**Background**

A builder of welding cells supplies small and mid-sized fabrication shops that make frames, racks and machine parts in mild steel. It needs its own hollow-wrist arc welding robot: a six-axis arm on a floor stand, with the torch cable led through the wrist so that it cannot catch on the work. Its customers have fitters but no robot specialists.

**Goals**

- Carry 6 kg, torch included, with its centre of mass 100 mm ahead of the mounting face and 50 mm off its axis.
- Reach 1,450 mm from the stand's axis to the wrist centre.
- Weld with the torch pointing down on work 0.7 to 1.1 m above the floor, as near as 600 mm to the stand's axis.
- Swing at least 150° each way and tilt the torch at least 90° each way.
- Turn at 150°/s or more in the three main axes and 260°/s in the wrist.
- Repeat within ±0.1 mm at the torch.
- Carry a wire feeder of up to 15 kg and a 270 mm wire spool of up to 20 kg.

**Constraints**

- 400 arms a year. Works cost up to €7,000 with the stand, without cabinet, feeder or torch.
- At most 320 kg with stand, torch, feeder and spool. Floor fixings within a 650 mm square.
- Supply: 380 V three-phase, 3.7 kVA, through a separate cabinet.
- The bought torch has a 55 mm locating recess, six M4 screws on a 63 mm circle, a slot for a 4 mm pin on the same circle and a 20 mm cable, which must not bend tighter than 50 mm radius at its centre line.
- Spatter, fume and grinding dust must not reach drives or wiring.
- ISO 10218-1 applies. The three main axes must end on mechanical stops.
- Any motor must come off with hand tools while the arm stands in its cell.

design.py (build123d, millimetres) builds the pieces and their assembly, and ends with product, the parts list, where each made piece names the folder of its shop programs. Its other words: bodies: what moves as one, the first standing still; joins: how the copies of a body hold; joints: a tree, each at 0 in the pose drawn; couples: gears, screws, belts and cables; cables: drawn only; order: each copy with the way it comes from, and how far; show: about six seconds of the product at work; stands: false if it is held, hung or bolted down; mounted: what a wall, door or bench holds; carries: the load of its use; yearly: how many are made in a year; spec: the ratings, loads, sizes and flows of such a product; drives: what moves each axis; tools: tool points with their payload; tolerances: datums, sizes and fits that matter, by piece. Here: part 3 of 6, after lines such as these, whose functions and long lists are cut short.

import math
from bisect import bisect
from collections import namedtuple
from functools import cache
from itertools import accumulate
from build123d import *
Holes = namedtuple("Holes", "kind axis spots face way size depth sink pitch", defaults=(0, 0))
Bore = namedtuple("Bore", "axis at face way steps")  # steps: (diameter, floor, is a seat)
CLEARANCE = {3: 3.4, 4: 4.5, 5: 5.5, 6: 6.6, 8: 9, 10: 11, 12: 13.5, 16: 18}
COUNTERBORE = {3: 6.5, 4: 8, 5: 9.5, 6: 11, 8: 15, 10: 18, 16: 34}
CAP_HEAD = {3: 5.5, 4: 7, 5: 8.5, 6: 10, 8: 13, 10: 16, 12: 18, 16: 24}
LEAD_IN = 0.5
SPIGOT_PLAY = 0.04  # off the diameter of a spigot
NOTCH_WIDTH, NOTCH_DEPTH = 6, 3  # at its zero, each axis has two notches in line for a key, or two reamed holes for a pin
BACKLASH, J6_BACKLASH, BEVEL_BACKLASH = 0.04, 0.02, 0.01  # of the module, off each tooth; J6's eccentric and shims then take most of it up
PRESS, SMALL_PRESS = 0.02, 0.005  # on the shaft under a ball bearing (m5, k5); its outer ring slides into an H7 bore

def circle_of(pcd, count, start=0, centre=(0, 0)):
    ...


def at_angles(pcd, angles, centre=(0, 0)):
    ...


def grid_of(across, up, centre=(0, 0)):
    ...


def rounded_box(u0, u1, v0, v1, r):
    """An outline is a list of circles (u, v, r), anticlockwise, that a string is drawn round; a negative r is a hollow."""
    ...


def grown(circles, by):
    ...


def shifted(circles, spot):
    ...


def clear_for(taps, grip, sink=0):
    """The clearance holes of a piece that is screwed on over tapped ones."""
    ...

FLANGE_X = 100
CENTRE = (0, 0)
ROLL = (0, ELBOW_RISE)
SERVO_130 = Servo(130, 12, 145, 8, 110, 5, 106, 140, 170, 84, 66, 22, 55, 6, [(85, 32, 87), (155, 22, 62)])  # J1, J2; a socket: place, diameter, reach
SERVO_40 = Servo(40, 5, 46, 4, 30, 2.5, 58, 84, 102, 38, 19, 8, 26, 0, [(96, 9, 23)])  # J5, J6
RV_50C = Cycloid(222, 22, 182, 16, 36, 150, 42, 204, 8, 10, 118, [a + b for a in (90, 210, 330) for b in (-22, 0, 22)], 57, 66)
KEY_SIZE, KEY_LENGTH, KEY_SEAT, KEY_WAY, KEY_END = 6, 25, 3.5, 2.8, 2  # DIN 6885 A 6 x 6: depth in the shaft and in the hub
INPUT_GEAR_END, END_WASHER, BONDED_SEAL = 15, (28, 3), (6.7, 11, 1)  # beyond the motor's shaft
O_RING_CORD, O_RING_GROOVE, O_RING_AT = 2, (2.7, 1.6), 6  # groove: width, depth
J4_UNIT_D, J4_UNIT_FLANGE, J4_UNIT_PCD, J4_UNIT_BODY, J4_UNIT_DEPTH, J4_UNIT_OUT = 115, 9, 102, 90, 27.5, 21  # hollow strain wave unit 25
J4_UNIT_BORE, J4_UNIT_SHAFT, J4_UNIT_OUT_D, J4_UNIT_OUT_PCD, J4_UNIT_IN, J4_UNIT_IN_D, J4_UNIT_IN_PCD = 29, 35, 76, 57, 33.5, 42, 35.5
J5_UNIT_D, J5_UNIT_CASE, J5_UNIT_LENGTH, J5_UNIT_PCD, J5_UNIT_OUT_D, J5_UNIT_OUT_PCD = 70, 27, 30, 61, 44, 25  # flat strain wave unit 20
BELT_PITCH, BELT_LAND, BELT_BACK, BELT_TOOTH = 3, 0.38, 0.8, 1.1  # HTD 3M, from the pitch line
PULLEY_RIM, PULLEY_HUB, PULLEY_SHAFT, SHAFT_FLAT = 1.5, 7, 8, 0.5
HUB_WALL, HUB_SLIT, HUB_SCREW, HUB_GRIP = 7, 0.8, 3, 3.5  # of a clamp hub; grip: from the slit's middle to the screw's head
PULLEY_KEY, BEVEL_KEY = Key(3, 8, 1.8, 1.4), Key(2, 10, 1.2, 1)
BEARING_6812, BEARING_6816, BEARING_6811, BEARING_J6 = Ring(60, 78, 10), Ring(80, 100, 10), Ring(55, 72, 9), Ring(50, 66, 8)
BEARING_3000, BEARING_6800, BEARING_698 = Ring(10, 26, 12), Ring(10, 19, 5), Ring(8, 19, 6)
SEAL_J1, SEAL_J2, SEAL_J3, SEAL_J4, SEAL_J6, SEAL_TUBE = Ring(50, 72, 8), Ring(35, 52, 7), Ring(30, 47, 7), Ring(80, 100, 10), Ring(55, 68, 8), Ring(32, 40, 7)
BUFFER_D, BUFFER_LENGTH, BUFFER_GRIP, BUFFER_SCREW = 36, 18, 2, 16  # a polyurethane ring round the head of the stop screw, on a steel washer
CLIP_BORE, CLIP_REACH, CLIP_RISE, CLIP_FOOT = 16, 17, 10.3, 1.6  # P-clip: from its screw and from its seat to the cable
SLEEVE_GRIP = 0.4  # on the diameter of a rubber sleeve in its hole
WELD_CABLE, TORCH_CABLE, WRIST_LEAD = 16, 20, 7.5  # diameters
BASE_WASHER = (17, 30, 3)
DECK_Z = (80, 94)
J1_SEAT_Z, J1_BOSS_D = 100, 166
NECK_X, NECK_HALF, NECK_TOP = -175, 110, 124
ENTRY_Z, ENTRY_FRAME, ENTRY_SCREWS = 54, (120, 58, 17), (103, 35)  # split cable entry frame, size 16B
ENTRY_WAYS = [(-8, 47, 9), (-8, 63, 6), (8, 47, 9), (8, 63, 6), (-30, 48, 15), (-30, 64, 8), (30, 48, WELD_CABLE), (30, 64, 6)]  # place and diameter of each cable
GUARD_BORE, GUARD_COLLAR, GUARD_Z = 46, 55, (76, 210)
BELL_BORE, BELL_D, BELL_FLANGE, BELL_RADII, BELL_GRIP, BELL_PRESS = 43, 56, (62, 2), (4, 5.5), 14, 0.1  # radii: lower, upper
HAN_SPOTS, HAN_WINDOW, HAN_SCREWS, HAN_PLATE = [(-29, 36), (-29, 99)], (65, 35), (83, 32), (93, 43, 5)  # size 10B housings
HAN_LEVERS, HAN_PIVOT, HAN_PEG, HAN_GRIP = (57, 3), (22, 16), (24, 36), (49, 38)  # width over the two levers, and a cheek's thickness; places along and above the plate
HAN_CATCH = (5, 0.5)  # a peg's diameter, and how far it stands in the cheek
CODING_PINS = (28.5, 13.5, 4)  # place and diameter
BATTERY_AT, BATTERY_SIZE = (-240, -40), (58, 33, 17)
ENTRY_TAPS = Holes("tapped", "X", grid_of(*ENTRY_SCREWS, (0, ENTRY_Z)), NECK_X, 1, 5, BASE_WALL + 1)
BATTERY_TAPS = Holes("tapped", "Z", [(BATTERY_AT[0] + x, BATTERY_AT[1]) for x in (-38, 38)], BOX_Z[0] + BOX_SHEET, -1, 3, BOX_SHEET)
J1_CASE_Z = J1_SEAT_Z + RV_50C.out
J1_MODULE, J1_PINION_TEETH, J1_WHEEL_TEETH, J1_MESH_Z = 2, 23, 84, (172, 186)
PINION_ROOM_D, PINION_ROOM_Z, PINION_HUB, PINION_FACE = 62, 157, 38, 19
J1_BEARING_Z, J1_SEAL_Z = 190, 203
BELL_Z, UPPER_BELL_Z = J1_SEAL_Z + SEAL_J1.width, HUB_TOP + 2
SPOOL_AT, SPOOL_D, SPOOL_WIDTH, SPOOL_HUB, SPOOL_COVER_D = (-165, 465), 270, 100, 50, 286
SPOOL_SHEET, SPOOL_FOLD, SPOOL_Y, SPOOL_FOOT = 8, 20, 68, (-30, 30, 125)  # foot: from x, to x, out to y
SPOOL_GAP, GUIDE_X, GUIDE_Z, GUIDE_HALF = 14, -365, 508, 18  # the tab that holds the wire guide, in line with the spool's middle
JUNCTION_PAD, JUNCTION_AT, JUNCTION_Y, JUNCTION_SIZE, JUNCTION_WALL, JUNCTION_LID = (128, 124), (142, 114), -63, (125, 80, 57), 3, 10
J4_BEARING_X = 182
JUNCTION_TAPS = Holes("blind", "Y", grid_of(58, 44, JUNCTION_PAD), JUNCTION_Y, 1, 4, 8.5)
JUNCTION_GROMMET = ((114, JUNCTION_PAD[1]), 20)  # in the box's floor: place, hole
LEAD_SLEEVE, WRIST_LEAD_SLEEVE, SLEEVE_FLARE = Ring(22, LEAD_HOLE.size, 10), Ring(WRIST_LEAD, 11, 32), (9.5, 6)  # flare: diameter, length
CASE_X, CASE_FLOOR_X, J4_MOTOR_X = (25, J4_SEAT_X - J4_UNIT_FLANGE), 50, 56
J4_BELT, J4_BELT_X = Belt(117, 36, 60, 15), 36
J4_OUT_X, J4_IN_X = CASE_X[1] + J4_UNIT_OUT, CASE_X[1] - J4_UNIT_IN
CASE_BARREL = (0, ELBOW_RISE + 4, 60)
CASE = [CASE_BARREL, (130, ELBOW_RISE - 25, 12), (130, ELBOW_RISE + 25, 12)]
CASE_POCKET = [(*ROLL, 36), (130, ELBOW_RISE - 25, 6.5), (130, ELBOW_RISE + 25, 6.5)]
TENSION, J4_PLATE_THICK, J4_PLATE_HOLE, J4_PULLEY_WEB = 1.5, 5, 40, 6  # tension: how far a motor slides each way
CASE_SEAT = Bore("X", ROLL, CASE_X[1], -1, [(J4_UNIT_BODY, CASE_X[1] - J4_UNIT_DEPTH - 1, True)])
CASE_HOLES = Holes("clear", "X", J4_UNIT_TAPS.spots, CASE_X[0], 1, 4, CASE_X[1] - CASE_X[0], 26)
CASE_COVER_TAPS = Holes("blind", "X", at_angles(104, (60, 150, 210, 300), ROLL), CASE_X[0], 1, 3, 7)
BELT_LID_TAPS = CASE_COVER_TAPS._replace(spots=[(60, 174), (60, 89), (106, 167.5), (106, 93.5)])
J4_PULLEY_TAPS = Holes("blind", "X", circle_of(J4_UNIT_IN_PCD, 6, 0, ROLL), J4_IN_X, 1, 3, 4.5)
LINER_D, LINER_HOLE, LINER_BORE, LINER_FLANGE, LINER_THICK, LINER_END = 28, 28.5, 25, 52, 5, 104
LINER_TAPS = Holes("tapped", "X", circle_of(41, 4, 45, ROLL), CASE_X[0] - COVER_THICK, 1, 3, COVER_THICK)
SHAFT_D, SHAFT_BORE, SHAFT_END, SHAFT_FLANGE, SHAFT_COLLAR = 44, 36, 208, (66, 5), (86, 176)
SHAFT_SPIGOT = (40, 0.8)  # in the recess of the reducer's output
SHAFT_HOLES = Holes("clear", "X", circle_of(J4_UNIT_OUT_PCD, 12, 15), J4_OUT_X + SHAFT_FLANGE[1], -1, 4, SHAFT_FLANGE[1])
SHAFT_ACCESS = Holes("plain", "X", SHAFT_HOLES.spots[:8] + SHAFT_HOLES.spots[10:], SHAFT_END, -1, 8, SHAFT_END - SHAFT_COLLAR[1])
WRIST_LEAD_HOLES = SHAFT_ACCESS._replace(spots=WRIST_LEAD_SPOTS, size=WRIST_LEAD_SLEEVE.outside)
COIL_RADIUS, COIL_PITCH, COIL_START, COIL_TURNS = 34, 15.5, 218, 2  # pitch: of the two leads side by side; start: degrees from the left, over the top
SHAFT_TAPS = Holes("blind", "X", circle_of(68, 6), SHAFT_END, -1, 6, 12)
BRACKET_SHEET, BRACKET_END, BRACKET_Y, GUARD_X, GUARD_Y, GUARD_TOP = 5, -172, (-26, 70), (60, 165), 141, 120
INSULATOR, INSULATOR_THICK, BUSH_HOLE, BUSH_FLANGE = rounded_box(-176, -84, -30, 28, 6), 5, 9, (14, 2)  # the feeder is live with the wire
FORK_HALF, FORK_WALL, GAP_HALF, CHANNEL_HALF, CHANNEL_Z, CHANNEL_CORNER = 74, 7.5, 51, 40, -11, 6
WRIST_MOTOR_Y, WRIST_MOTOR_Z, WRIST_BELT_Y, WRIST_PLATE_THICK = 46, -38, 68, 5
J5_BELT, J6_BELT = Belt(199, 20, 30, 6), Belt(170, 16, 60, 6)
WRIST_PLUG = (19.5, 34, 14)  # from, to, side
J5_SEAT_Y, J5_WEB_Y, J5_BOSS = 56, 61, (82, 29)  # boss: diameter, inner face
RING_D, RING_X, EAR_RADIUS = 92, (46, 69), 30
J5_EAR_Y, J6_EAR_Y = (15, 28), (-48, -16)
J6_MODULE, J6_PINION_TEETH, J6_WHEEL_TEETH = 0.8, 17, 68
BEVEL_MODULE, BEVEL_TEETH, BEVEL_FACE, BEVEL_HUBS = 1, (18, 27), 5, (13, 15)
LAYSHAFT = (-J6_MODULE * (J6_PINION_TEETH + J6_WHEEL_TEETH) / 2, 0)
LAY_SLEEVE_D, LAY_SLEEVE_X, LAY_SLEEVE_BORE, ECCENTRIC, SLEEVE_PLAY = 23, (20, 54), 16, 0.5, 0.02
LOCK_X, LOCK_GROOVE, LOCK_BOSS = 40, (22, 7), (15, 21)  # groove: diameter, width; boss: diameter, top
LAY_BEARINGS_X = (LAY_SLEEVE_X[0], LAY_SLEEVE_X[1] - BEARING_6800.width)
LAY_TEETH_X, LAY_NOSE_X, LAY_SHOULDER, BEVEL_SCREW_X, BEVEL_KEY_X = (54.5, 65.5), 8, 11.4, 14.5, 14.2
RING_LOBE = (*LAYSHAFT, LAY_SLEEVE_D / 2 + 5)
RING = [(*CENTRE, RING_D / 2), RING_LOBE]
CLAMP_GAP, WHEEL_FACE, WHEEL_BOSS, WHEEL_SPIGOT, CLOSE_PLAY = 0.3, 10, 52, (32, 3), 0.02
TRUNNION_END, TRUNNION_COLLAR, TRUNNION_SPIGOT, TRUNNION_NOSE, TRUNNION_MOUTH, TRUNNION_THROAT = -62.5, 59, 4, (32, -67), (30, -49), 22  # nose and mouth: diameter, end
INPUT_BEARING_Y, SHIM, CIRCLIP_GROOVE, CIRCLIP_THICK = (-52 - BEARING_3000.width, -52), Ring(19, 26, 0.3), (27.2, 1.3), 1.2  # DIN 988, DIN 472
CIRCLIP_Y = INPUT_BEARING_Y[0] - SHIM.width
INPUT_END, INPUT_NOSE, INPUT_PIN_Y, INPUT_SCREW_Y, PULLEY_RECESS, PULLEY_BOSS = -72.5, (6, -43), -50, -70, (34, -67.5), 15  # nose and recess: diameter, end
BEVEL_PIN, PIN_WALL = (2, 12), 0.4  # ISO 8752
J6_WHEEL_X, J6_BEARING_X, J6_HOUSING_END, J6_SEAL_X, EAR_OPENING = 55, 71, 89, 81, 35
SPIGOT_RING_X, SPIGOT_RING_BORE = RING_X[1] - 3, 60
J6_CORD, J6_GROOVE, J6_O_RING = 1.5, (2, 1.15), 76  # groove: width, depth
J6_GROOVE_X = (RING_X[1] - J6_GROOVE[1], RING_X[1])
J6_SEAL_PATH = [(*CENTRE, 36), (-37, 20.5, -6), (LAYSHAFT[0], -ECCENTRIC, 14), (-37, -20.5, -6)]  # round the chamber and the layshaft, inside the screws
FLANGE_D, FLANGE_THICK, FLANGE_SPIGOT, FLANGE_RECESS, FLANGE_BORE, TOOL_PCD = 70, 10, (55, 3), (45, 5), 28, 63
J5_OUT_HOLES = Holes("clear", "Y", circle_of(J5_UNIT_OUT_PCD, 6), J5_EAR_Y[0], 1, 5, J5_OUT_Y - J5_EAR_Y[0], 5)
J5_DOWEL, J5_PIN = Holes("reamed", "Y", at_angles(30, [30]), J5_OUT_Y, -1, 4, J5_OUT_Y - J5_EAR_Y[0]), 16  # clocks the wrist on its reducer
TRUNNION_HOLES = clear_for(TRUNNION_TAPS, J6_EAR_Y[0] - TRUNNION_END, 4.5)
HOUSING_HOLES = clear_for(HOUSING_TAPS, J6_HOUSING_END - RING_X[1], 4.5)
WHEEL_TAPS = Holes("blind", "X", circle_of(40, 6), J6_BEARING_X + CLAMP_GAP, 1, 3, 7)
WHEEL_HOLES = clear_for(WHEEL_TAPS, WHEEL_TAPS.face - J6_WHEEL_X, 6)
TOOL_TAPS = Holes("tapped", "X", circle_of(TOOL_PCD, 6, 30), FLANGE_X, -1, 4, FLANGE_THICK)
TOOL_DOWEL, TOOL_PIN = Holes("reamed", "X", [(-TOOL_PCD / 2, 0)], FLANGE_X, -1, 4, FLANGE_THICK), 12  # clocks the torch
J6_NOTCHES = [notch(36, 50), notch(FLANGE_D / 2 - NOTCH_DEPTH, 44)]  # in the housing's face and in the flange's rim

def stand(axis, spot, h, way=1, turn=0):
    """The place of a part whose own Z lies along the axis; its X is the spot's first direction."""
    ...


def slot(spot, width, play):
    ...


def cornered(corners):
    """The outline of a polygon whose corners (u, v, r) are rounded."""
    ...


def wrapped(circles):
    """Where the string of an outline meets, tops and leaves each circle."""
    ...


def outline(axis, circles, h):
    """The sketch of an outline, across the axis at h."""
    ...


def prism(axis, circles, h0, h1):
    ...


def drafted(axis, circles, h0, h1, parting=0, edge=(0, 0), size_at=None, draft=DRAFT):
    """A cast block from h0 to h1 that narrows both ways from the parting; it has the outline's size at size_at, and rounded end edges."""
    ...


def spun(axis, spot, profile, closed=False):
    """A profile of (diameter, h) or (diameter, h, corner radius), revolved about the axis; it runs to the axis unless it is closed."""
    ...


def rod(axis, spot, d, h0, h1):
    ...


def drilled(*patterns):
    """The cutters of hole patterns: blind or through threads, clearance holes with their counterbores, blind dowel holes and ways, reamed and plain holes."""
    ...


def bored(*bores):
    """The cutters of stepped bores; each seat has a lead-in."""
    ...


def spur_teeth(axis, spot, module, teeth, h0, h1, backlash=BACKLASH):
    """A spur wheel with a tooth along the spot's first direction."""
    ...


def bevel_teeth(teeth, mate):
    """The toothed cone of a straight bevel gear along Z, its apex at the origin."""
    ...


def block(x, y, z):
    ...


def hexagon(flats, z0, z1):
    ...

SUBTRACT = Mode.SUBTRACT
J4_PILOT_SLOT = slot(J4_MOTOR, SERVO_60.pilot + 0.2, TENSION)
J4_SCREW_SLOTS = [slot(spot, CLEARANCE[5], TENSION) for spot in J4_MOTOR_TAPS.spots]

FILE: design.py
def make_belt_case():
    with BuildPart() as case:
        add(prism("X", CASE, CASE_X[0], J4_MOTOR_X))
        add(rod("X", CASE_BARREL[:2], 2 * CASE_BARREL[2], J4_MOTOR_X, CASE_X[1]))
        add(prism("X", CASE_POCKET, CASE_X[0], CASE_FLOOR_X), mode=SUBTRACT)
        add(bored(CASE_SEAT), mode=SUBTRACT)
        add([prism("X", circles, CASE_FLOOR_X, J4_MOTOR_X) for circles in (J4_PILOT_SLOT, *J4_SCREW_SLOTS)], mode=SUBTRACT)
        add(drilled(CASE_HOLES, CASE_COVER_TAPS, BELT_LID_TAPS), mode=SUBTRACT)
    return case.part


# A turned piece is its outside and its bore, each a list of (diameter, place) in the order of rising place.
Turned = namedtuple("Turned", "outside bore")


def stepped(start, *steps, edge=(LEAD_IN, LEAD_IN), inner=False):
    """The profile of steps (diameter, end) from start, with a chamfer at each end."""
    profile, sense = [], 1 if inner else -1
    for d, end in steps:
        profile += [(d, start), (d, end)]
        start = end
    (d0, h0), (d1, h1) = profile[0], profile[-1]
    first = [(d0 + 2 * sense * edge[0], h0), (d0, h0 + edge[0])] if edge[0] else profile[:1]
    last = [(d1, h1 - edge[1]), (d1 + 2 * sense * edge[1], h1)] if edge[1] else profile[-1:]
    return first + profile[1:-1] + last


def turned(axis, spot, piece):
    return spun(axis, spot, piece.outside + piece.bore[::-1], bool(piece.bore))


def tip_d(module, teeth):
    return module * (teeth + 2)


def gaps(axis, module, teeth, h0, h1, backlash=BACKLASH):
    """What the hob takes out of a blank."""
    return rod(axis, CENTRE, tip_d(module, teeth) + 1, h0, h1) - spur_teeth(axis, CENTRE, module, teeth, h0, h1, backlash)


PINION_Z = (SERVO_130.pilot_length + 1, SERVO_130.shaft_length + 1)  # from the motor's face
BEARING_J6_END = J6_BEARING_X + BEARING_J6.width
GUARD_TUBE = Turned(
    stepped(GUARD_Z[0], (GUARD_COLLAR, DECK_Z[0] + 2), (SEAL_J1.bore + 4 * PRESS, J1_SEAT_Z - 1), (SEAL_J1.bore - SPIGOT_PLAY, GUARD_Z[1]), edge=(LEAD_IN, 1)),
    stepped(GUARD_Z[0], (GUARD_BORE, GUARD_Z[1]), edge=(1, LEAD_IN), inner=True),
)
LOWER_BELL_Z = GUARD_Z[0] - BELL_RADII[0]
LOWER_BELL = Turned(
    stepped(LOWER_BELL_Z, (GUARD_COLLAR, GUARD_Z[0]), (GUARD_BORE + BELL_PRESS, GUARD_Z[0] + BELL_GRIP)),
    [(BELL_BORE + 2 * BELL_RADII[0] + 0.4, LOWER_BELL_Z), (BELL_BORE, LOWER_BELL_Z, BELL_RADII[0]), (BELL_BORE, GUARD_Z[0] + BELL_GRIP - 2), (BELL_BORE + 1, GUARD_Z[0] + BELL_GRIP)],
)
UPPER_BELL = Turned(
    stepped(BELL_Z, (BELL_FLANGE[0], BELL_Z + BELL_FLANGE[1]), (BELL_D + BELL_PRESS, UPPER_BELL_Z), edge=(0.3, 0.3)),
    [(BELL_BORE + 2, BELL_Z), (BELL_BORE, BELL_Z + 2), (BELL_BORE, UPPER_BELL_Z, BELL_RADII[1]), (BELL_BORE + 2 * BELL_RADII[1] + 0.4, UPPER_BELL_Z)],
)
J1_PINION = Turned(
    stepped(PINION_Z[0], (PINION_HUB, PINION_Z[1] - PINION_FACE), (tip_d(J1_MODULE, J1_PINION_TEETH), PINION_Z[1])),
    stepped(PINION_Z[0], (SERVO_130.shaft, PINION_Z[1]), inner=True),
)
J4_SHAFT = Turned(
    stepped(
        J4_OUT_X - SHAFT_SPIGOT[1], (SHAFT_SPIGOT[0] - SPIGOT_PLAY, J4_OUT_X), (SHAFT_FLANGE[0], SHAFT_HOLES.face), (SHAFT_D, SHAFT_COLLAR[1]), (SHAFT_COLLAR[0], J4_BEARING_X),
        (BEARING_6816.bore + PRESS, J4_BEARING_X + BEARING_6816.width), (BEARING_6816.bore - SPIGOT_PLAY, SHAFT_END), edge=(0.3, LEAD_IN),
    ),
    stepped(J4_OUT_X - SHAFT_SPIGOT[1], (SHAFT_BORE, SHAFT_END), edge=(0, 1), inner=True),
)
LINER = Turned(
    stepped(LINER_TAPS.face - LINER_THICK, (LINER_FLANGE, LINER_TAPS.face), (LINER_D, LINER_END)),
    stepped(LINER_TAPS.face - LINER_THICK, (LINER_BORE, LINER_END), edge=(2, 0), inner=True),
)
TRUNNION = Turned(
    stepped(TRUNNION_NOSE[1], (TRUNNION_NOSE[0], TRUNNION_END), (TRUNNION_COLLAR, -GAP_HALF - BEARING_6811.width), (BEARING_6811.bore + PRESS, J6_EAR_Y[0]), (EAR_OPENING - SPIGOT_PLAY, J6_EAR_Y[0] + TRUNNION_SPIGOT)),
    stepped(TRUNNION_NOSE[1], (BEARING_3000.outside, INPUT_BEARING_Y[1] + SHIM.width), (TRUNNION_THROAT, TRUNNION_MOUTH[1]), (TRUNNION_MOUTH[0], J6_EAR_Y[0] + TRUNNION_SPIGOT), inner=True),
)
INPUT_SHAFT = Turned(stepped(INPUT_END, (PULLEY_SHAFT, INPUT_BEARING_Y[0] + 0.2), (BEARING_3000.bore + SMALL_PRESS, INPUT_BEARING_Y[1]), INPUT_NOSE, edge=(0.3, 0.3)), [])
LAY_PINION = Turned(
    stepped(
        LAY_NOSE_X, (BEARING_698.bore - 0.01, LAY_BEARINGS_X[0]), (BEARING_698.bore + SMALL_PRESS, LAY_BEARINGS_X[0] + BEARING_698.width), (BEARING_6800.bore - 0.1, LAY_BEARINGS_X[1]),
        (BEARING_6800.bore + SMALL_PRESS, LAY_SLEEVE_X[1]), (LAY_SHOULDER, LAY_TEETH_X[0]), (tip_d(J6_MODULE, J6_PINION_TEETH), LAY_TEETH_X[1]), edge=(0.3, 0.3),
    ),
    [],
)
LAY_SLEEVE = Turned(
    stepped(LAY_SLEEVE_X[0], (LAY_SLEEVE_D - SLEEVE_PLAY, LOCK_X - LOCK_GROOVE[1] / 2), (LOCK_GROOVE[0], LOCK_X + LOCK_GROOVE[1] / 2), (LAY_SLEEVE_D - SLEEVE_PLAY, LAY_SLEEVE_X[1]), edge=(0.3, 0.3)),
    stepped(LAY_SLEEVE_X[0], (LAY_SLEEVE_BORE, LAY_SLEEVE_X[1]), edge=(0, 0), inner=True),
)
LAY_SEATS = [
    Bore("X", (0, ECCENTRIC), LAY_SLEEVE_X[0], 1, [(BEARING_698.outside, LAY_BEARINGS_X[0] + BEARING_698.width, True)]),
    Bore("X", (0, ECCENTRIC), LAY_SLEEVE_X[1], -1, [(BEARING_6800.outside, LAY_BEARINGS_X[1], True)]),
]
J6_WHEEL = Turned(
    stepped(RING_X[0], (SEAL_TUBE.bore - SPIGOT_PLAY, J6_WHEEL_X), (tip_d(J6_MODULE, J6_WHEEL_TEETH), J6_WHEEL_X + WHEEL_FACE), (WHEEL_BOSS, J6_BEARING_X), (WHEEL_SPIGOT[0] - CLOSE_PLAY, J6_BEARING_X + WHEEL_SPIGOT[1])),
    stepped(RING_X[0], (FLANGE_BORE, J6_BEARING_X + WHEEL_SPIGOT[1]), edge=(1, 0), inner=True),
)
J6_HOUSING = Turned(
    stepped(RING_X[1], (2 * (RING_LOBE[2] - RING_LOBE[0]) + 1, J6_HOUSING_END), edge=(0.3, 0.3)),
    stepped(RING_X[1], (BEARING_J6.outside, BEARING_J6_END), (BEARING_J6.outside - 4, J6_SEAL_X), (SEAL_J6.outside, J6_HOUSING_END), edge=(0.3, LEAD_IN), inner=True),
)
SPIGOT_RING = Turned(
    stepped(SPIGOT_RING_X, (BEARING_J6.outside - CLOSE_PLAY, J6_BEARING_X), edge=(0.3, 0.3)),
    stepped(SPIGOT_RING_X, (SPIGOT_RING_BORE, J6_BEARING_X), edge=(0, LEAD_IN), inner=True),
)
TOOL_FLANGE = Turned(
    stepped(WHEEL_TAPS.face, (BEARING_J6.bore, BEARING_J6_END), (SEAL_J6.bore - SPIGOT_PLAY, FLANGE_X - FLANGE_THICK), (FLANGE_D, FLANGE_X), (FLANGE_SPIGOT[0] - 0.02, FLANGE_X + FLANGE_SPIGOT[1])),
    stepped(WHEEL_TAPS.face, (WHEEL_SPIGOT[0], J6_BEARING_X + WHEEL_SPIGOT[1] + 0.5), (FLANGE_BORE, FLANGE_X + FLANGE_SPIGOT[1] - FLANGE_RECESS[1]), (FLANGE_RECESS[0], FLANGE_X + FLANGE_SPIGOT[1]), inner=True),
)
LINER_HOLES = clear_for(LINER_TAPS, LINER_THICK)
INPUT_PIN_HOLE = Holes("plain", "X", [(INPUT_PIN_Y, 0)], -INPUT_NOSE[0] / 2, 1, BEVEL_PIN[0], INPUT_NOSE[0])
TOMMY_HOLE = Holes("plain", "Z", [(LOCK_X, 0)], -LOCK_GROOVE[0] / 2, 1, 3, (LOCK_GROOVE[0] - LAY_SLEEVE_BORE) / 2)
LAY_FLAT, HOUSING_EDGE = [(BEVEL_SCREW_X, side * BEARING_698.bore / 2, 3) for side in (-1, 1)], 1
PULLEY_KEY_SEAT = [(y, 0, PULLEY_KEY.size / 2) for y in (INPUT_END - 2, INPUT_END + PULLEY_KEY.length + 0.2)]  # open at the shaft's end; the set screw presses on the key
BEVEL_KEY_SEAT = [(BEVEL_KEY_X + end * (BEVEL_KEY.length - BEVEL_KEY.size) / 2, 0, BEVEL_KEY.size / 2) for end in (-1, 1)]


def make_guard_tube():
    with BuildPart() as tube:
        add(turned("Z", CENTRE, GUARD_TUBE))
    return tube.part


def make_lower_bell_mouth():
    with BuildPart() as bell:
        add(turned("Z", CENTRE, LOWER_BELL))
    return bell.part


def make_upper_bell_mouth():
    with BuildPart() as bell:
        add(turned("Z", CENTRE, UPPER_BELL))
    return bell.part


def make_j1_pinion():
    with BuildPart() as pinion:
        add(turned("Z", CENTRE, J1_PINION))
        add(gaps("Z", J1_MODULE, J1_PINION_TEETH, PINION_Z[1] - PINION_FACE, PINION_Z[1]), mode=SUBTRACT)
        add(block((0, SERVO_130.shaft / 2 + KEY_WAY), (-SERVO_130.key / 2, SERVO_130.key / 2), PINION_Z), mode=SUBTRACT)
    return pinion.part


def make_j4_shaft():
    with BuildPart() as shaft:
        add(turned("X", CENTRE, J4_SHAFT))
        add(drilled(SHAFT_HOLES, SHAFT_ACCESS, WRIST_LEAD_HOLES, SHAFT_TAPS), mode=SUBTRACT)
    return shaft.part


def make_cable_liner():
    with BuildPart() as liner:
        add(turned("X", ROLL, LINER))
        add(drilled(LINER_HOLES), mode=SUBTRACT)
    return liner.part


def make_trunnion():
    with BuildPart() as trunnion:
        add(turned("Y", CENTRE, TRUNNION))
        add(rod("Y", CENTRE, CIRCLIP_GROOVE[0], CIRCLIP_Y - CIRCLIP_GROOVE[1], CIRCLIP_Y), mode=SUBTRACT)
        add(drilled(TRUNNION_HOLES), mode=SUBTRACT)
    return trunnion.part


def make_j6_input_shaft():
    with BuildPart() as shaft:
        add(turned("Y", CENTRE, INPUT_SHAFT))
        add(prism("X", PULLEY_KEY_SEAT, -PULLEY_SHAFT, PULLEY_KEY.seat - PULLEY_SHAFT / 2), mode=SUBTRACT)
        add(drilled(INPUT_PIN_HOLE), mode=SUBTRACT)
    return shaft.part


def make_lay_pinion():
    with BuildPart() as pinion:
        add(turned("X", CENTRE, LAY_PINION))
        add(gaps("X", J6_MODULE, J6_PINION_TEETH, *LAY_TEETH_X), mode=SUBTRACT)
        add(prism("Y", LAY_FLAT, BEARING_698.bore / 2 - SHAFT_FLAT, BEARING_698.bore), mode=SUBTRACT)
        add(prism("Z", BEVEL_KEY_SEAT, BEARING_698.bore / 2 - BEVEL_KEY.seat, BEARING_698.bore), mode=SUBTRACT)
    return pinion.part


def make_lay_sleeve():
    with BuildPart() as sleeve:
        add(turned("X", CENTRE, LAY_SLEEVE))
        add(bored(*LAY_SEATS) + drilled(TOMMY_HOLE), mode=SUBTRACT)
    return sleeve.part


def make_j6_wheel():
    with BuildPart() as wheel:
        add(turned("X", CENTRE, J6_WHEEL))
        add(gaps("X", J6_MODULE, J6_WHEEL_TEETH, J6_WHEEL_X, J6_WHEEL_X + WHEEL_FACE, J6_BACKLASH), mode=SUBTRACT)
        add(drilled(WHEEL_HOLES), mode=SUBTRACT)
    return wheel.part


def make_j6_spigot_ring():
    with BuildPart() as ring:
        add(turned("X", CENTRE, SPIGOT_RING))
    return ring.part


def make_j6_housing():
    with BuildPart() as lobed:
        add(prism("X", RING, RING_X[1], J6_HOUSING_END))
        chamfer(lobed.faces().sort_by(Axis.X)[-1].edges(), HOUSING_EDGE)
    with BuildPart() as housing:
        add(turned("X", CENTRE, J6_HOUSING))
        add(lobed.part, mode=Mode.INTERSECT)
        add(prism("X", J6_NOTCHES[0], J6_HOUSING_END - NOTCH_DEPTH, J6_HOUSING_END), mode=SUBTRACT)
        add(drilled(HOUSING_HOLES), mode=SUBTRACT)
    return housing.part


def make_tool_flange():
    with BuildPart() as flange:
        add(turned("X", CENTRE, TOOL_FLANGE))
        add(prism("X", J6_NOTCHES[1], FLANGE_X - FLANGE_THICK, FLANGE_X), mode=SUBTRACT)
        add(drilled(WHEEL_TAPS, TOOL_TAPS, TOOL_DOWEL), mode=SUBTRACT)
    return flange.part


# ================================================================ bought units, by their outsides and their mounting faces
def make_screw(standard, d, length):
    with BuildPart() as screw:
        add(spun("Z", CENTRE, [(0.76 * d, -length), (d, 0.12 * d - length), (d, 0)]))
        if standard == "ISO4017":
            add(hexagon(1.5 * d, 0, 0.625 * d))
        elif standard == "ISO4026":
            add(hexagon(d / 2, -0.4 * d, 0), mode=SUBTRACT)
        elif standard == "ISO7380":
            add(spun("Z", CENTRE, [(1.9 * d, 0), (1.9 * d, 0.08 * d), (1.5 * d, 0.44 * d, 0.7 * d), (0.8 * d, 0.55 * d)]))
            add(hexagon(0.62 * d, 0.2 * d, d), mode=SUBTRACT)
        else:
            add(spun("Z", CENTRE, [(CAP_HEAD[d], 0), (CAP_HEAD[d], 0.9 * d), (0.9 * CAP_HEAD[d], d)]))
            add(hexagon(0.8 * d, 0.45 * d, d), mode=SUBTRACT)
    return screw.part


def make_ring(bore, outside, width):
    """A washer, a spacer or a bearing's ring, standing on z = 0."""
    with BuildPart() as ring:
        with BuildSketch():
            Circle(outside / 2)
            Circle(bore / 2, mode=SUBTRACT)
        extrude(amount=width)
    return ring.part


def ball_row(bearing, play=0):
    return Pos(0, 0, bearing.width / 2) * Solid.make_torus((bearing.bore + bearing.outside) / 4, 0.15 * (bearing.outside - bearing.bore) + play)


def make_inner_ring(bearing, balls=True):
    with BuildPart() as ring:
        add(make_ring(bearing.bore, bearing.bore + (bearing.outside - bearing.bore) * 0.325, bearing.width))
        if balls:
            add(ball_row(bearing))
    return ring.part


def make_outer_ring(bearing, balls=True):
    with BuildPart() as ring:
        add(make_ring(bearing.bore + (bearing.outside - bearing.bore) * 0.325 + 0.45, bearing.outside, bearing.width))
        if balls:
            add(ball_row(bearing, 0.15), mode=SUBTRACT)
    return ring.part


def make_lip_seal(seal):
    """Its open side, toward the grease, is at the top."""
    d, room, w = seal.bore, seal.outside - seal.bore, seal.width
    profile = [(0.93, 0), (1, 0.1), (1, 0.9), (0.93, 1), (0.74, 1), (0.74, 0.28), (0.3, 0.28), (0.42, 0.6), (0.42, 0.9), (0.2, 0.95), (0, 0.72), (0.15, 0.28), (0.16, 0)]
    with BuildPart() as lip:
        add(spun("Z", CENTRE, [(d + a * room, b * w) for a, b in profile], True))
    return lip.part


def make_o_ring(bore):
    with BuildPart() as ring:
        Torus((bore + O_RING_CORD) / 2, O_RING_CORD / 2)
    return ring.part


def make_j6_o_ring():
    """As it lies in its groove."""
    path = outline("X", J6_SEAL_PATH, J6_GROOVE_X[0] + J6_CORD / 2).outer_wire()
    with BuildPart() as ring:
        with BuildSketch(Plane(path @ 0, z_dir=path % 0)):
            Circle(J6_CORD / 2)
        sweep(path=path)
    return ring.part


def make_sleeve(sleeve):
    return make_ring(sleeve.bore, sleeve.outside + SLEEVE_GRIP, sleeve.width)


def make_wrist_lead_sleeve():
    """Its bore flares toward the coil."""
    (bore, _, end), (mouth, length) = WRIST_LEAD_SLEEVE, SLEEVE_FLARE
    with BuildPart() as sleeve:
        add(make_sleeve(WRIST_LEAD_SLEEVE))
        add(spun("Z", CENTRE, [(bore, end - length), (mouth, end)]), mode=SUBTRACT)
    return sleeve.part


def make_insulating_bush():
    with BuildPart() as bush:
        add(spun("Z", CENTRE, stepped(0.2 - BRACKET_SHEET, (BUSH_HOLE - 0.3, 0), BUSH_FLANGE, edge=(0.3, 0))))
        Hole(6.2 / 2)
    return bush.part


def make_lock_nut():
    with BuildPart() as nut:
        add(hexagon(8, 0, 4.7))
        add(spun("Z", CENTRE, [(7.5, 4.7), (6.4, 6.2)]))
        Hole(5 / 2)
    return nut.part


def make_spring_pin():
    d, length = BEVEL_PIN
    with BuildPart() as pin:
        add(make_ring(d - 2 * PIN_WALL, d, length))
        Box(d, 0.24, length, align=(Align.MIN, Align.CENTER, Align.MIN), mode=SUBTRACT)
    return pin.part


def make_pin(d, length):
    with BuildPart() as pin:
        add(spun("Z", CENTRE, stepped(0, (d, length), edge=(d / 10, d / 10))))
    return pin.part


def make_pull_dowel(d, length):
    with BuildPart() as dowel:
        add(make_pin(d, length))
        add(rod("Z", CENTRE, 0.6 * d, 0, 1.5 * d), mode=SUBTRACT)
    return dowel.part


def make_square_key(key):
    """It lies along Z from z = 0, and stands on x = 0."""
    with BuildPart() as bar:
        Box(key.size, key.size, key.length, align=(Align.MIN, Align.CENTER, Align.MIN))
        chamfer(bar.edges().filter_by(Axis.Z), 0.2)
    return bar.part


def make_taper_plug():
    with BuildPart() as plug:
        add(spun("Z", CENTRE, stepped(-8, (10, 0))))
        add(hexagon(5, -4, 0), mode=SUBTRACT)
    return plug.part


def make_hole_plug():
    with BuildPart() as plug:
        add(spun("Z", CENTRE, [(0, -1), (9.8, -1), (9.8, -9.5), (11, -9.5), (12.4, -8), (12.4, 0), (15.5, 0), (15.5, 1.5, 1), (0, 1.5)]))
    return plug.part


def make_end_cap():
    with BuildPart() as cap:
        add(spun("Z", CENTRE, [(0, 0), (EAR_OPENING, 0, 0.5), (EAR_OPENING, 4), (EAR_OPENING - 4, 4), (EAR_OPENING - 4, 1.5), (0, 1.5)]))
    return cap.part


def make_circlip():
    outer = CIRCLIP_GROOVE[0] / 2
    with BuildPart() as clip:
        with BuildSketch():
            Circle(outer)
            with Locations((0, -0.6)):
                Circle(outer - 2.2, mode=SUBTRACT)
            with Locations((-4, -10.2), (4, -10.2)):
                Circle(2)
                Circle(1, mode=SUBTRACT)
            Rectangle(4.4, 2 * outer, align=(Align.CENTER, Align.MAX), mode=SUBTRACT)
        extrude(amount=CIRCLIP_THICK)
    return clip.part


def make_buffer():
    with BuildPart() as buffer:
        add(spun("Z", CENTRE, [(BUFFER_D, 0), (BUFFER_D, BUFFER_LENGTH, 2), (0, BUFFER_LENGTH)]))
        add(rod("Z", CENTRE, CAP_HEAD[BUFFER_SCREW] + 0.4, BUFFER_GRIP, BUFFER_LENGTH), mode=SUBTRACT)
        Hole(BASE_WASHER[0] / 2)
    return buffer.part


def make_p_clip():
    with BuildPart() as clip:
        add(prism("Z", cornered([(-CLIP_REACH, -6, 0), (6, -6, 4), (6, 6, 4), (-CLIP_REACH, 6, 0)]), 0, CLIP_FOOT))
        add(spun("Y", (-CLIP_REACH, CLIP_RISE), [(CLIP_BORE, -7), (2 * CLIP_RISE - 0.1, -7), (2 * CLIP_RISE - 0.1, 7), (CLIP_BORE, 7)], True))
        Hole(5.3 / 2)
    return clip.part


def make_grommet(hole, bore, panel):
    with BuildPart() as grommet:
        add(spun("Z", CENTRE, [(bore, 2, 1), (hole + 6, 2, 1), (hole + 6, 0), (hole, 0), (hole, -panel), (hole + 6, -panel), (hole + 6, -panel - 2, 1), (bore, -panel - 2, 1)], True))
    return grommet.part


def make_twin_grommet():
    """Pressed in from inside the box, so that a pull on the leads seats its flange; its slot grips the two side by side."""
    hole, wall = JUNCTION_GROMMET[1], JUNCTION_WALL
    with BuildPart() as grommet:
        add(spun("Z", CENTRE, [(hole + 4, -wall - 2, 1), (hole + 4, -wall), (hole + SLEEVE_GRIP, -wall), (hole + SLEEVE_GRIP, 3, 1)]))
        with BuildSketch():
            SlotCenterToCenter(COIL_PITCH / 2, WRIST_LEAD)
        extrude(amount=hole, both=True, mode=SUBTRACT)
    return grommet.part

# A servo motor has its face on z = 0, its shaft along +Z and its sockets toward +X.
def servo_body(servo, front, back):
    half, room = servo.flange / 2, CAP_HEAD[servo.screw] / 2 + servo.flange / 50
    corners = zip(circle_of(servo.pcd, 4, 45), circle_of(2 * servo.pcd, 4, 45))
    return prism("Z", rounded_box(-half, half, -half, half, 2), -back, -front) - [prism("Z", [(*a, room), (*b, 4 * room)], -back, -front) for a, b in corners]


def servo_socket(servo, socket):
    place, d, reach = socket
    return spun("X", (0, -place), [(1.2 * d, servo.rotor / 2 + 2), (1.2 * d, reach - d / 4), (d, reach - d / 4), (d, reach)])


def rotor_profile(servo, gap=0):
    collar, core = servo.shaft + 3 + gap, servo.rotor + gap
    back, front, end = 6 - servo.stator - gap / 2, gap / 2 - servo.plate - 4, 10 - servo.length - gap / 2
    return [(0.6 * servo.shaft + gap, end), (0.6 * servo.shaft + gap, back), (core, back), (core, front), (collar, front), (collar, servo.pilot_length + 1)]


def make_stator(servo):
    half = servo.flange / 2
    with BuildPart() as stator:
        add(prism("Z", rounded_box(-half, half, -half, half, servo.flange / 20), -servo.plate, 0))
        add(spun("Z", CENTRE, stepped(0, (servo.pilot - SPIGOT_PLAY, servo.pilot_length), edge=(0, LEAD_IN))))
        add(servo_body(servo, servo.plate, servo.stator))
        for socket in servo.sockets[:-1]:
            add(servo_socket(servo, socket))
        add(spun("Z", CENTRE, rotor_profile(servo, 0.8)), mode=SUBTRACT)
        add([rod("Z", spot, CLEARANCE[servo.screw], -servo.plate, 0) for spot in circle_of(servo.pcd, 4, 45)], mode=SUBTRACT)
    return stator.part


def make_brake(servo):
    with BuildPart() as brake:
        add(servo_body(servo, servo.stator, servo.brake))
        chamfer(brake.faces().sort_by(Axis.Z)[-1].edges(), 0.5)
        add(spun("Z", CENTRE, rotor_profile(servo, 0.8)), mode=SUBTRACT)
    return brake.part


def make_encoder(servo):
    with BuildPart() as encoder:
        add(spun("Z", CENTRE, [(0, -servo.length), (servo.cap - 2, -servo.length, servo.cap / 14), (servo.cap, -servo.brake)]))
        add(servo_socket(servo, servo.sockets[-1]))
        add(spun("Z", CENTRE, rotor_profile(servo, 0.8)), mode=SUBTRACT)
    return encoder.part


def make_wrist_plug():
    """In the motor's frame; its lead leaves toward the motor's face."""
    (start, end, side), place = WRIST_PLUG, SERVO_40.sockets[0][0]
    with BuildPart() as plug:
        add(prism("X", shifted(rounded_box(-side / 2, side / 2, -side / 2, side / 2, 2), (0, -place)), start, end))
        add(servo_socket(SERVO_40, SERVO_40.sockets[0]), mode=SUBTRACT)
    return plug.part


def make_key(size=KEY_SIZE, length=KEY_LENGTH):
    with BuildPart() as key:
        with BuildSketch():
            SlotOverall(length, size)
        extrude(amount=size)
        chamfer(key.edges().filter_by(Plane.XY), size / 20)
    return key.part


def key_place(servo):
    return Pos(servo.shaft / 2 - KEY_SEAT, 0, servo.shaft_length - KEY_END - KEY_LENGTH / 2) * Rot(0, 90, 0)


def make_rotor(servo):
    r, end = servo.shaft / 2, servo.shaft_length
    with BuildPart() as rotor:
        add(spun("Z", CENTRE, rotor_profile(servo) + stepped(servo.pilot_length + 1, (servo.shaft, end), edge=(0, LEAD_IN))))
        if servo.key:
            add(key_place(servo) * prism("Z", slot(CENTRE, KEY_SIZE, (KEY_LENGTH - KEY_SIZE) / 2), 0, KEY_SIZE), mode=SUBTRACT)
            add(rod("Z", CENTRE, 6, end - 20, end), mode=SUBTRACT)
        else:
            add(block((r - SHAFT_FLAT, r), (-r, r), (servo.pilot_length + 1, end)), mode=SUBTRACT)
    return rotor.part


# A cycloidal reducer has its case's face on z = 0 and its output toward +Z.
def make_cycloid_case(unit):
    body, inside = min(unit.pilot, unit.case_pcd - CAP_HEAD[unit.case_screw] - 2), unit.carrier + 0.9
    (width, depth), pilot, end = O_RING_GROOVE, unit.pilot - SPIGOT_PLAY, -unit.pilot_length
    groove = [(d, -O_RING_AT + side * width / 2) for d, side in ((pilot, -1), (pilot - 2 * depth, -1), (pilot - 2 * depth, 1), (pilot, 1))]
    with BuildPart() as case:
        add(spun("Z", CENTRE, [(inside, end), (pilot - 2, end), (pilot, end + 1), *groove, (pilot, 0), *stepped(0, (unit.flange, unit.thick)), (body, unit.thick), (body, unit.body - 1), (body - 2, unit.body), (inside, unit.body)], True))
        with PolarLocations(unit.case_pcd / 2, unit.case_count, 180 / unit.case_count):
            Hole(CLEARANCE[unit.case_screw] / 2)
    return case.part


def make_cycloid_carrier(unit):
    cranks = circle_of(unit.out_pcd - 6, 3, sum(unit.out_angles) / len(unit.out_angles) + 60)
    ring, (width, depth) = unit.face_ring + O_RING_CORD, O_RING_GROOVE
    with BuildPart() as carrier:
        add(spun("Z", CENTRE, stepped(-unit.pilot_length, (unit.carrier - SPIGOT_PLAY, unit.out)) + [(unit.bore, unit.out), (unit.bore, -unit.pilot_length)], True))
        add([rod("Z", spot, 10, unit.out - 20, unit.out) for spot in at_angles(unit.out_pcd, unit.out_angles)], mode=SUBTRACT)
        add([rod("Z", spot, unit.carrier / 5, unit.out - 3, unit.out) for spot in cranks], mode=SUBTRACT)  # ends of the crankshafts
        add(Pos(0, 0, unit.out - depth) * make_ring(ring - width, ring + width, depth), mode=SUBTRACT)
    return carrier.part


def make_input_gear(servo, seal):
    """In the motor's frame."""
    start, end = servo.pilot_length + 1, servo.shaft_length + 1
    with BuildPart() as gear:
        add(spun("Z", CENTRE, stepped(start, (seal.bore, servo.shaft_length + INPUT_GEAR_END), edge=(LEAD_IN, 2))))
        add(rod("Z", CENTRE, servo.shaft, start, end), mode=SUBTRACT)
        add(block((0, servo.shaft / 2 + KEY_WAY), (-servo.key / 2, servo.key / 2), (start, end)), mode=SUBTRACT)
        Hole(CLEARANCE[6] / 2)
    return gear.part


def make_centre_gear():
    low, high = J1_MESH_Z
    with BuildPart() as gear:
        add(spun("Z", CENTRE, stepped(J1_CASE_Z, (RV_50C.bore - 1, low), (BEARING_6812.bore + 5, J1_BEARING_Z), (BEARING_6812.bore + PRESS, J1_BEARING_Z + BEARING_6812.width))))
        add(spur_teeth("Z", CENTRE, J1_MODULE, J1_WHEEL_TEETH, low, high))
        Hole(SEAL_J1.bore / 2 + 1)
    return gear.part


# The strain wave units have their seat on z = 0; J4's output is toward +Z, J5's toward -Z.
def make_j4_unit_housing():
    with BuildPart() as housing:
        add(spun("Z", CENTRE, stepped(-J4_UNIT_DEPTH, (J4_UNIT_BODY - SPIGOT_PLAY, 0), (J4_UNIT_D, J4_UNIT_FLANGE), (J4_UNIT_BODY - SPIGOT_PLAY, J4_UNIT_OUT - 1), edge=(0.8, 0.8))))
        add(rod("Z", CENTRE, J4_UNIT_OUT_D + 0.9, 2, J4_UNIT_OUT), mode=SUBTRACT)
        Hole(J4_UNIT_SHAFT / 2 + 0.45)
        with PolarLocations(J4_UNIT_PCD / 2, 12, 15):
            Hole(CLEARANCE[4] / 2)
    return housing.part


def make_j4_unit_output():
    with BuildPart() as output:
        add(spun("Z", CENTRE, stepped(2.3, (J4_UNIT_OUT_D, J4_UNIT_OUT))))
        add(rod("Z", CENTRE, SHAFT_SPIGOT[0], J4_UNIT_OUT - 1, J4_UNIT_OUT), mode=SUBTRACT)
        add([rod("Z", spot, 4, J4_UNIT_OUT - 6, J4_UNIT_OUT) for spot in SHAFT_HOLES.spots], mode=SUBTRACT)
        Hole(J4_UNIT_SHAFT / 2 + 0.45)
    return output.part


def make_j4_unit_input():
    with BuildPart() as shaft:
        add(spun("Z", CENTRE, stepped(-J4_UNIT_IN, (J4_UNIT_IN_D, -J4_UNIT_DEPTH - 0.4), (J4_UNIT_SHAFT, J4_UNIT_OUT + 1))))
        add([rod("Z", spot, 3, -J4_UNIT_IN, J4_PULLEY_TAPS.depth - J4_UNIT_IN) for spot in circle_of(J4_UNIT_IN_PCD, 6)], mode=SUBTRACT)
        Hole(J4_UNIT_BORE / 2)
    return shaft.part


def make_j5_unit_housing():
    with BuildPart() as housing:
        add(spun("Z", CENTRE, stepped(-J5_UNIT_CASE, (J5_UNIT_D - SPIGOT_PLAY, 0))))
        add(rod("Z", CENTRE, J5_UNIT_OUT_D + 0.9, -J5_UNIT_CASE, -14), mode=SUBTRACT)
        add([rod("Z", spot, 3, -9, 0) for spot in circle_of(J5_UNIT_PCD, 12, 15)], mode=SUBTRACT)
        Hole(PULLEY_SHAFT / 2 + 0.4)
    return housing.part


J5_DOWEL_SPOT = (J5_DOWEL.spots[0][0], -J5_DOWEL.spots[0][1])


def make_j5_unit_output():
    with BuildPart() as output:
        add(spun("Z", CENTRE, stepped(-J5_UNIT_LENGTH, (J5_UNIT_OUT_D - SPIGOT_PLAY, -14.4))))
        add([rod("Z", spot, 5, -J5_UNIT_LENGTH, 8 - J5_UNIT_LENGTH) for spot in J5_OUT_HOLES.spots], mode=SUBTRACT)
        add(rod("Z", J5_DOWEL_SPOT, J5_DOWEL.size, -J5_UNIT_LENGTH, 7 - J5_UNIT_LENGTH), mode=SUBTRACT)
    return output.part


def make_j5_unit_input():
    r, end = PULLEY_SHAFT / 2, WRIST_BELT_Y + 4 - J5_SEAT_Y
    with BuildPart() as shaft:
        add(spun("Z", CENTRE, stepped(-14, (PULLEY_SHAFT, end))))
        add(block((r - SHAFT_FLAT, r), (-r, r), (0.5, end)), mode=SUBTRACT)
    return shaft.part


def pulley_d(teeth):
    return BELT_PITCH * teeth / math.pi - 2 * BELT_LAND


def clamp_spot(belt, bore):
    """Of the screw in a clamp hub, which lies along X."""
    return ((bore + HUB_WALL) / 2, -(belt.width + 3 + PULLEY_HUB + HUB_SLIT) / 2)


def make_pulley(belt, teeth, bore, rims):
    """Its belt runs round z = 0. A large pulley has no outer rim, so that the belt slides on."""
    d, face = pulley_d(teeth), (belt.width + 1) / 2
    with BuildPart() as pulley:
        Cylinder(d / 2, 2 * face + 2)
        with PolarLocations(d / 2 - 0.3, teeth):
            Cylinder(1, 2 * face + 2, mode=SUBTRACT)
        add([rod("Z", CENTRE, d + 2 * PULLEY_RIM, side * face, side * (face + 1)) for side in rims])
        Hole(bore / 2)
    return pulley.part


def make_clamp_pulley(belt, teeth, bore, rims=(1, -1)):
    """Its bore has the shaft's flat, toward +X. That half of the hub is slit free, and the screw draws it onto the flat."""
    spot, r, top = clamp_spot(belt, bore), bore / 2 + HUB_WALL, -(belt.width + 3) / 2
    band = (top - PULLEY_HUB, top - HUB_SLIT)
    with BuildPart() as pulley:
        add(make_pulley(belt, teeth, bore / 2, rims))
        add(rod("Z", CENTRE, 2 * r, band[0], top))
        add(rod("Z", CENTRE, bore, band[0], -top) & block((-r, bore / 2 - SHAFT_FLAT), (-r, r), (band[0], -top)), mode=SUBTRACT)
        add([block((-HUB_SLIT / 2, r), (-r, r), (band[1], top)), block((-HUB_SLIT / 2, HUB_SLIT / 2), (0, r), band)], mode=SUBTRACT)
        add(block((HUB_GRIP, r), (spot[0] - COUNTERBORE[HUB_SCREW] / 2 + 0.25, r), band), mode=SUBTRACT)
        add([rod("X", spot, CLEARANCE[HUB_SCREW], 0, r), rod("X", spot, HUB_SCREW, -r, 0)], mode=SUBTRACT)
    return pulley.part


def make_j4_pulley():
    """It centres on the reducer's input end, which is toward +Z."""
    seat = J4_IN_X - J4_BELT_X
    with BuildPart() as pulley:
        add(make_pulley(J4_BELT, J4_BELT.large, J4_UNIT_BORE, [1]))
        add([rod("Z", CENTRE, J4_UNIT_IN_D, seat, 20), rod("Z", CENTRE, J4_UNIT_IN_D + 1, -20, seat - J4_PULLEY_WEB)], mode=SUBTRACT)
        with PolarLocations(J4_UNIT_IN_PCD / 2, 6):
            Hole(CLEARANCE[3] / 2)
    return pulley.part


def make_j6_pulley():
    """It is recessed over the trunnion's nose, which is toward +Z; its set screw bears on the key, toward +X."""
    floor = WRIST_BELT_Y + PULLEY_RECESS[1]
    with BuildPart() as pulley:
        add(make_pulley(J6_BELT, J6_BELT.large, PULLEY_SHAFT, [1]))
        add(rod("Z", CENTRE, PULLEY_RECESS[0], floor, 20), mode=SUBTRACT)
        add(Pos(0, 0, floor) * make_ring(PULLEY_SHAFT, PULLEY_BOSS, INPUT_BEARING_Y[0] - PULLEY_RECESS[1]))  # bears on the inner ring
        add(block((0, PULLEY_SHAFT / 2 + PULLEY_KEY.way), (-PULLEY_KEY.size / 2, PULLEY_KEY.size / 2), (-20, 20)), mode=SUBTRACT)
        add(rod("X", (0, WRIST_BELT_Y + INPUT_SCREW_Y), 3, 0, pulley_d(J6_BELT.large)), mode=SUBTRACT)
    return pulley.part


def make_belt(belt, axis, spots, middle):
    wheels = [(*spot, pulley_d(teeth) / 2) for spot, teeth in zip(spots, (belt.small, belt.large))]
    edges = (middle - belt.width / 2, middle + belt.width / 2)
    arcs, teeth = wrapped(grown(wheels, 0.9 - BELT_TOOTH)), []
    for a, b in ((Vector(arcs[k][2]), Vector(arcs[1 - k][0])) for k in (0, 1)):
        teeth += [a + (b - a).normalized() * (BELT_PITCH * k) for k in range(3, int((b - a).length / BELT_PITCH) - 2)]
    with BuildPart() as band:
        add(prism(axis, grown(wheels, BELT_LAND + BELT_BACK), *edges))
        add(prism(axis, wheels, *edges), mode=SUBTRACT)
        add([rod(axis, (tooth.X, tooth.Y), 1.8, *edges) for tooth in teeth])
    return band.part


def make_bevel_gear(teeth, mate, hub, end, bore, *cuts):
    """Its apex is the origin; its hub ends against a bearing's inner ring."""
    heel = BEVEL_MODULE * mate / 2
    with BuildPart() as gear:
        add(bevel_teeth(teeth, mate))
        add(spun("Z", CENTRE, [(hub - 2, heel - 0.5), (hub, heel + 0.5), (hub, end - 0.5), (LAY_SHOULDER, end - 0.5), (LAY_SHOULDER, end)]))
        Hole(bore / 2)
        add(cuts, mode=SUBTRACT)
    return gear.part


def make_bevel_pinion():
    pin = rod("X", (0, LAYSHAFT[0] - INPUT_PIN_Y), BEVEL_PIN[0], -BEVEL_HUBS[0], BEVEL_HUBS[0])
    return make_bevel_gear(*BEVEL_TEETH, BEVEL_HUBS[0], LAYSHAFT[0] - INPUT_BEARING_Y[1], INPUT_NOSE[0], pin)


def make_bevel_wheel():
    keyway = block((-BEVEL_KEY.size / 2, BEVEL_KEY.size / 2), (-BEARING_698.bore / 2 - BEVEL_KEY.way, 0), (0, LAY_BEARINGS_X[0]))
    return make_bevel_gear(*BEVEL_TEETH[::-1], BEVEL_HUBS[1], LAY_BEARINGS_X[0], BEARING_698.bore, rod("X", (0, BEVEL_SCREW_X), 4, -BEVEL_HUBS[1], 0), keyway)


# Panel fittings have the panel's outer face on z = 0.
def make_connector_housing(coding):
    """Its two coding pins stand on the side that coding gives."""
    (length, width, thick), (over, cheek) = HAN_PLATE, HAN_LEVERS
    with BuildPart() as housing:
        add(prism("Z", rounded_box(-length / 2, length / 2, -width / 2, width / 2, 3), 0, thick))
        add(prism("Z", rounded_box(-36.5, 36.5, -width / 2, width / 2, 5), thick, 29))
        add(prism("Z", rounded_box(-HAN_WINDOW[0] / 2 + 1, HAN_WINDOW[0] / 2 - 1, -HAN_WINDOW[1] / 2 + 1, HAN_WINDOW[1] / 2 - 1, 3), -16, 0))
        for end in (1, -1):  # the locking levers, shut: each has two cheeks on their pivots, and a grip across the end
            pivot, peg, grip = [(end * x, z) for x, z in (HAN_PIVOT, HAN_PEG, HAN_GRIP)]
            add(rod("Y", pivot, 7, -over / 2, over / 2))
            add([prism("Y", [(*pivot, 7), (*grip, 4), (*peg, 6)][::end], side * (over / 2 - cheek), side * over / 2) for side in (1, -1)])
            add(rod("Y", grip, 7, -over / 2, over / 2))
            add(rod("Y", peg, HAN_CATCH[0] + 0.1, -over / 2, over / 2), mode=SUBTRACT)
        add([rod("Z", (x, coding * CODING_PINS[1]), CODING_PINS[2], 29, 38) for x in (-CODING_PINS[0], CODING_PINS[0])])
        with GridLocations(*HAN_SCREWS, 2, 2):
            Hole(CLEARANCE[4] / 2)
    return housing.part


def make_connector_hood(coding):
    """Its cable leaves at the side."""
    reach = HAN_LEVERS[0] / 2 - HAN_LEVERS[1] + HAN_CATCH[1]
    with BuildPart() as hood:
        add(drafted("Z", rounded_box(-36.5, 36.5, -HAN_PLATE[1] / 2, HAN_PLATE[1] / 2, 6), 29, 82, 29, (0, 4)))
        add([rod("Y", (end * HAN_PEG[0], HAN_PEG[1]), HAN_CATCH[0], -reach, reach) for end in (1, -1)])  # the levers' sprung cheeks catch these pegs
        add([stand("X", (0, 64), 0, -1) * gland for gland in (hexagon(27, 30, 43), spun("Z", CENTRE, [(25, 43), (25, 57, 5), (0, 57)]))])
        add([rod("Z", (x, coding * CODING_PINS[1]), CODING_PINS[2] + 0.4, 29, 39) for x in (-CODING_PINS[0], CODING_PINS[0])], mode=SUBTRACT)
    return hood.part


def make_bulkhead(thread, collar, outside, bore):
    with BuildPart() as fitting:
        add(spun("Z", CENTRE, stepped(-16, (thread, 0), (collar, 6), (thread, outside))))
        Hole(bore / 2)
    return fitting.part


def make_panel_nut(thread, flats):
    with BuildPart() as nut:
        add(hexagon(flats, 0, 6))
        Hole(thread / 2)
    return nut.part


def make_entry_frame():
    length, height, depth = ENTRY_FRAME
    with BuildPart() as frame:
        add(prism("X", rounded_box(-length / 2, length / 2, ENTRY_Z - height / 2, ENTRY_Z + height / 2, 5), NECK_X - depth, NECK_X))
        add([rod("X", (y, z), d, NECK_X - depth, NECK_X) for y, z, d in ENTRY_WAYS], mode=SUBTRACT)
        add(drilled(clear_for(ENTRY_TAPS, depth)), mode=SUBTRACT)
    return frame.part


def make_battery():
    length, width, height = BATTERY_SIZE
    with BuildPart() as pack:
        add(prism("Z", rounded_box(-length / 2, length / 2, -width / 2, width / 2, 2), 0, height))
        add(prism("Z", slot(CENTRE, 10, BATTERY_TAPS.spots[1][0] - BATTERY_AT[0]), 0, 3))
        add([rod("Z", (x - BATTERY_AT[0], 0), CLEARANCE[3], 0, 3) for x, _ in BATTERY_TAPS.spots], mode=SUBTRACT)
    return pack.part


def make_ring_terminal():
    with BuildPart() as terminal:
        add(prism("Z", [(0, 0, 4), (-9, 0, 2)], 0, 0.8))
        add(rod("X", (0, 2.2), 4.4, -18, -8))
        Hole(4.3 / 2)
    return terminal.part


JUNCTION_HOLES = clear_for(JUNCTION_TAPS, JUNCTION_WALL)
JUNCTION_OUTLINE = shifted(rounded_box(-JUNCTION_SIZE[0] / 2, JUNCTION_SIZE[0] / 2, -JUNCTION_SIZE[1] / 2, JUNCTION_SIZE[1] / 2, 5), JUNCTION_AT)
JUNCTION_RIM_Y, JUNCTION_REAR, JUNCTION_FOOT = JUNCTION_Y - JUNCTION_SIZE[2] + JUNCTION_LID, JUNCTION_AT[0] - JUNCTION_SIZE[0] / 2, JUNCTION_AT[1] - JUNCTION_SIZE[1] / 2
LID_TAPS = Holes("blind", "Y", grid_of(JUNCTION_SIZE[0] - 12, JUNCTION_SIZE[1] - 12, JUNCTION_AT), JUNCTION_RIM_Y, 1, 4, 12)
LID_HOLES = clear_for(LID_TAPS, JUNCTION_LID, 4.5)
# Glands, with their outside and their bore: under the box the power harness, the power leads, the encoder leads and the signal harness; behind it the feeder's lead.
JUNCTION_GLANDS, FEEDER_GLAND, GLAND_LENGTH = [((108, -94), 28, 15), ((135, -80), 22, 13.5), ((160, -80), 20, 10.5), ((183, -98), 19, 8)], ((-84, 132), 19, 8), 16
JUNCTION_PLUGS = ((104, 168), (-104, -80), (107, 141))


def junction_room(y0, y1):
    return prism("Y", grown(JUNCTION_OUTLINE, -JUNCTION_WALL), y0, y1) - [rod("Y", spot, 10, y0, y1) for spot in LID_TAPS.spots]


def make_junction_box():
    floor, partition = JUNCTION_Y - JUNCTION_WALL, JUNCTION_AT[0] + 6
    glands = [("Z", JUNCTION_FOOT, *gland) for gland in JUNCTION_GLANDS] + [("X", JUNCTION_REAR, *FEEDER_GLAND)]
    with BuildPart() as box:
        add(prism("Y", JUNCTION_OUTLINE, JUNCTION_RIM_Y, JUNCTION_Y))
        add([rod(axis, spot, d, face - GLAND_LENGTH, face) for axis, face, spot, d, _ in glands])
        add(junction_room(JUNCTION_RIM_Y, floor), mode=SUBTRACT)
        add(block((partition - 1, partition + 1), (JUNCTION_RIM_Y, floor), (JUNCTION_FOOT + 1, JUNCTION_FOOT + JUNCTION_SIZE[1] - 1)))  # between the power plugs and the signal plugs
        add(block(*JUNCTION_PLUGS))
        add([rod(axis, spot, bore, face - GLAND_LENGTH, face + JUNCTION_WALL) for axis, face, spot, _, bore in glands], mode=SUBTRACT)
        add(rod("Y", *JUNCTION_GROMMET, floor, JUNCTION_Y), mode=SUBTRACT)
        add([rod("Y", spot, LID_TAPS.size, LID_TAPS.face, LID_TAPS.face + LID_TAPS.depth) for spot in LID_TAPS.spots], mode=SUBTRACT)
        add([rod("Y", spot, CLEARANCE[JUNCTION_TAPS.size], floor, JUNCTION_Y) for spot in JUNCTION_TAPS.spots], mode=SUBTRACT)
    return box.part


def make_junction_lid():
    with BuildPart() as lid:
        add(prism("Y", JUNCTION_OUTLINE, LID_HOLES.face, JUNCTION_RIM_Y))
        fillet(lid.faces().sort_by(Axis.Y)[0].edges(), 1)
        add(junction_room(LID_HOLES.face + JUNCTION_WALL, JUNCTION_RIM_Y), mode=SUBTRACT)
        add(drilled(LID_HOLES), mode=SUBTRACT)
    return lid.part


# The wire spool with its holder
SPOOL_BACK = SPOOL_Y + SPOOL_SHEET
SPOOL_FACES = (SPOOL_BACK + SPOOL_GAP, SPOOL_BACK + SPOOL_GAP + SPOOL_WIDTH)
SPOOL_CORE, WIRE_D, SPOOL_HUB_FLANGE = 150, 190, 10
SPOOL_PIN, SPOOL_PIN_D = at_angles(89, [30], SPOOL_AT)[0], 10  # ISO 544
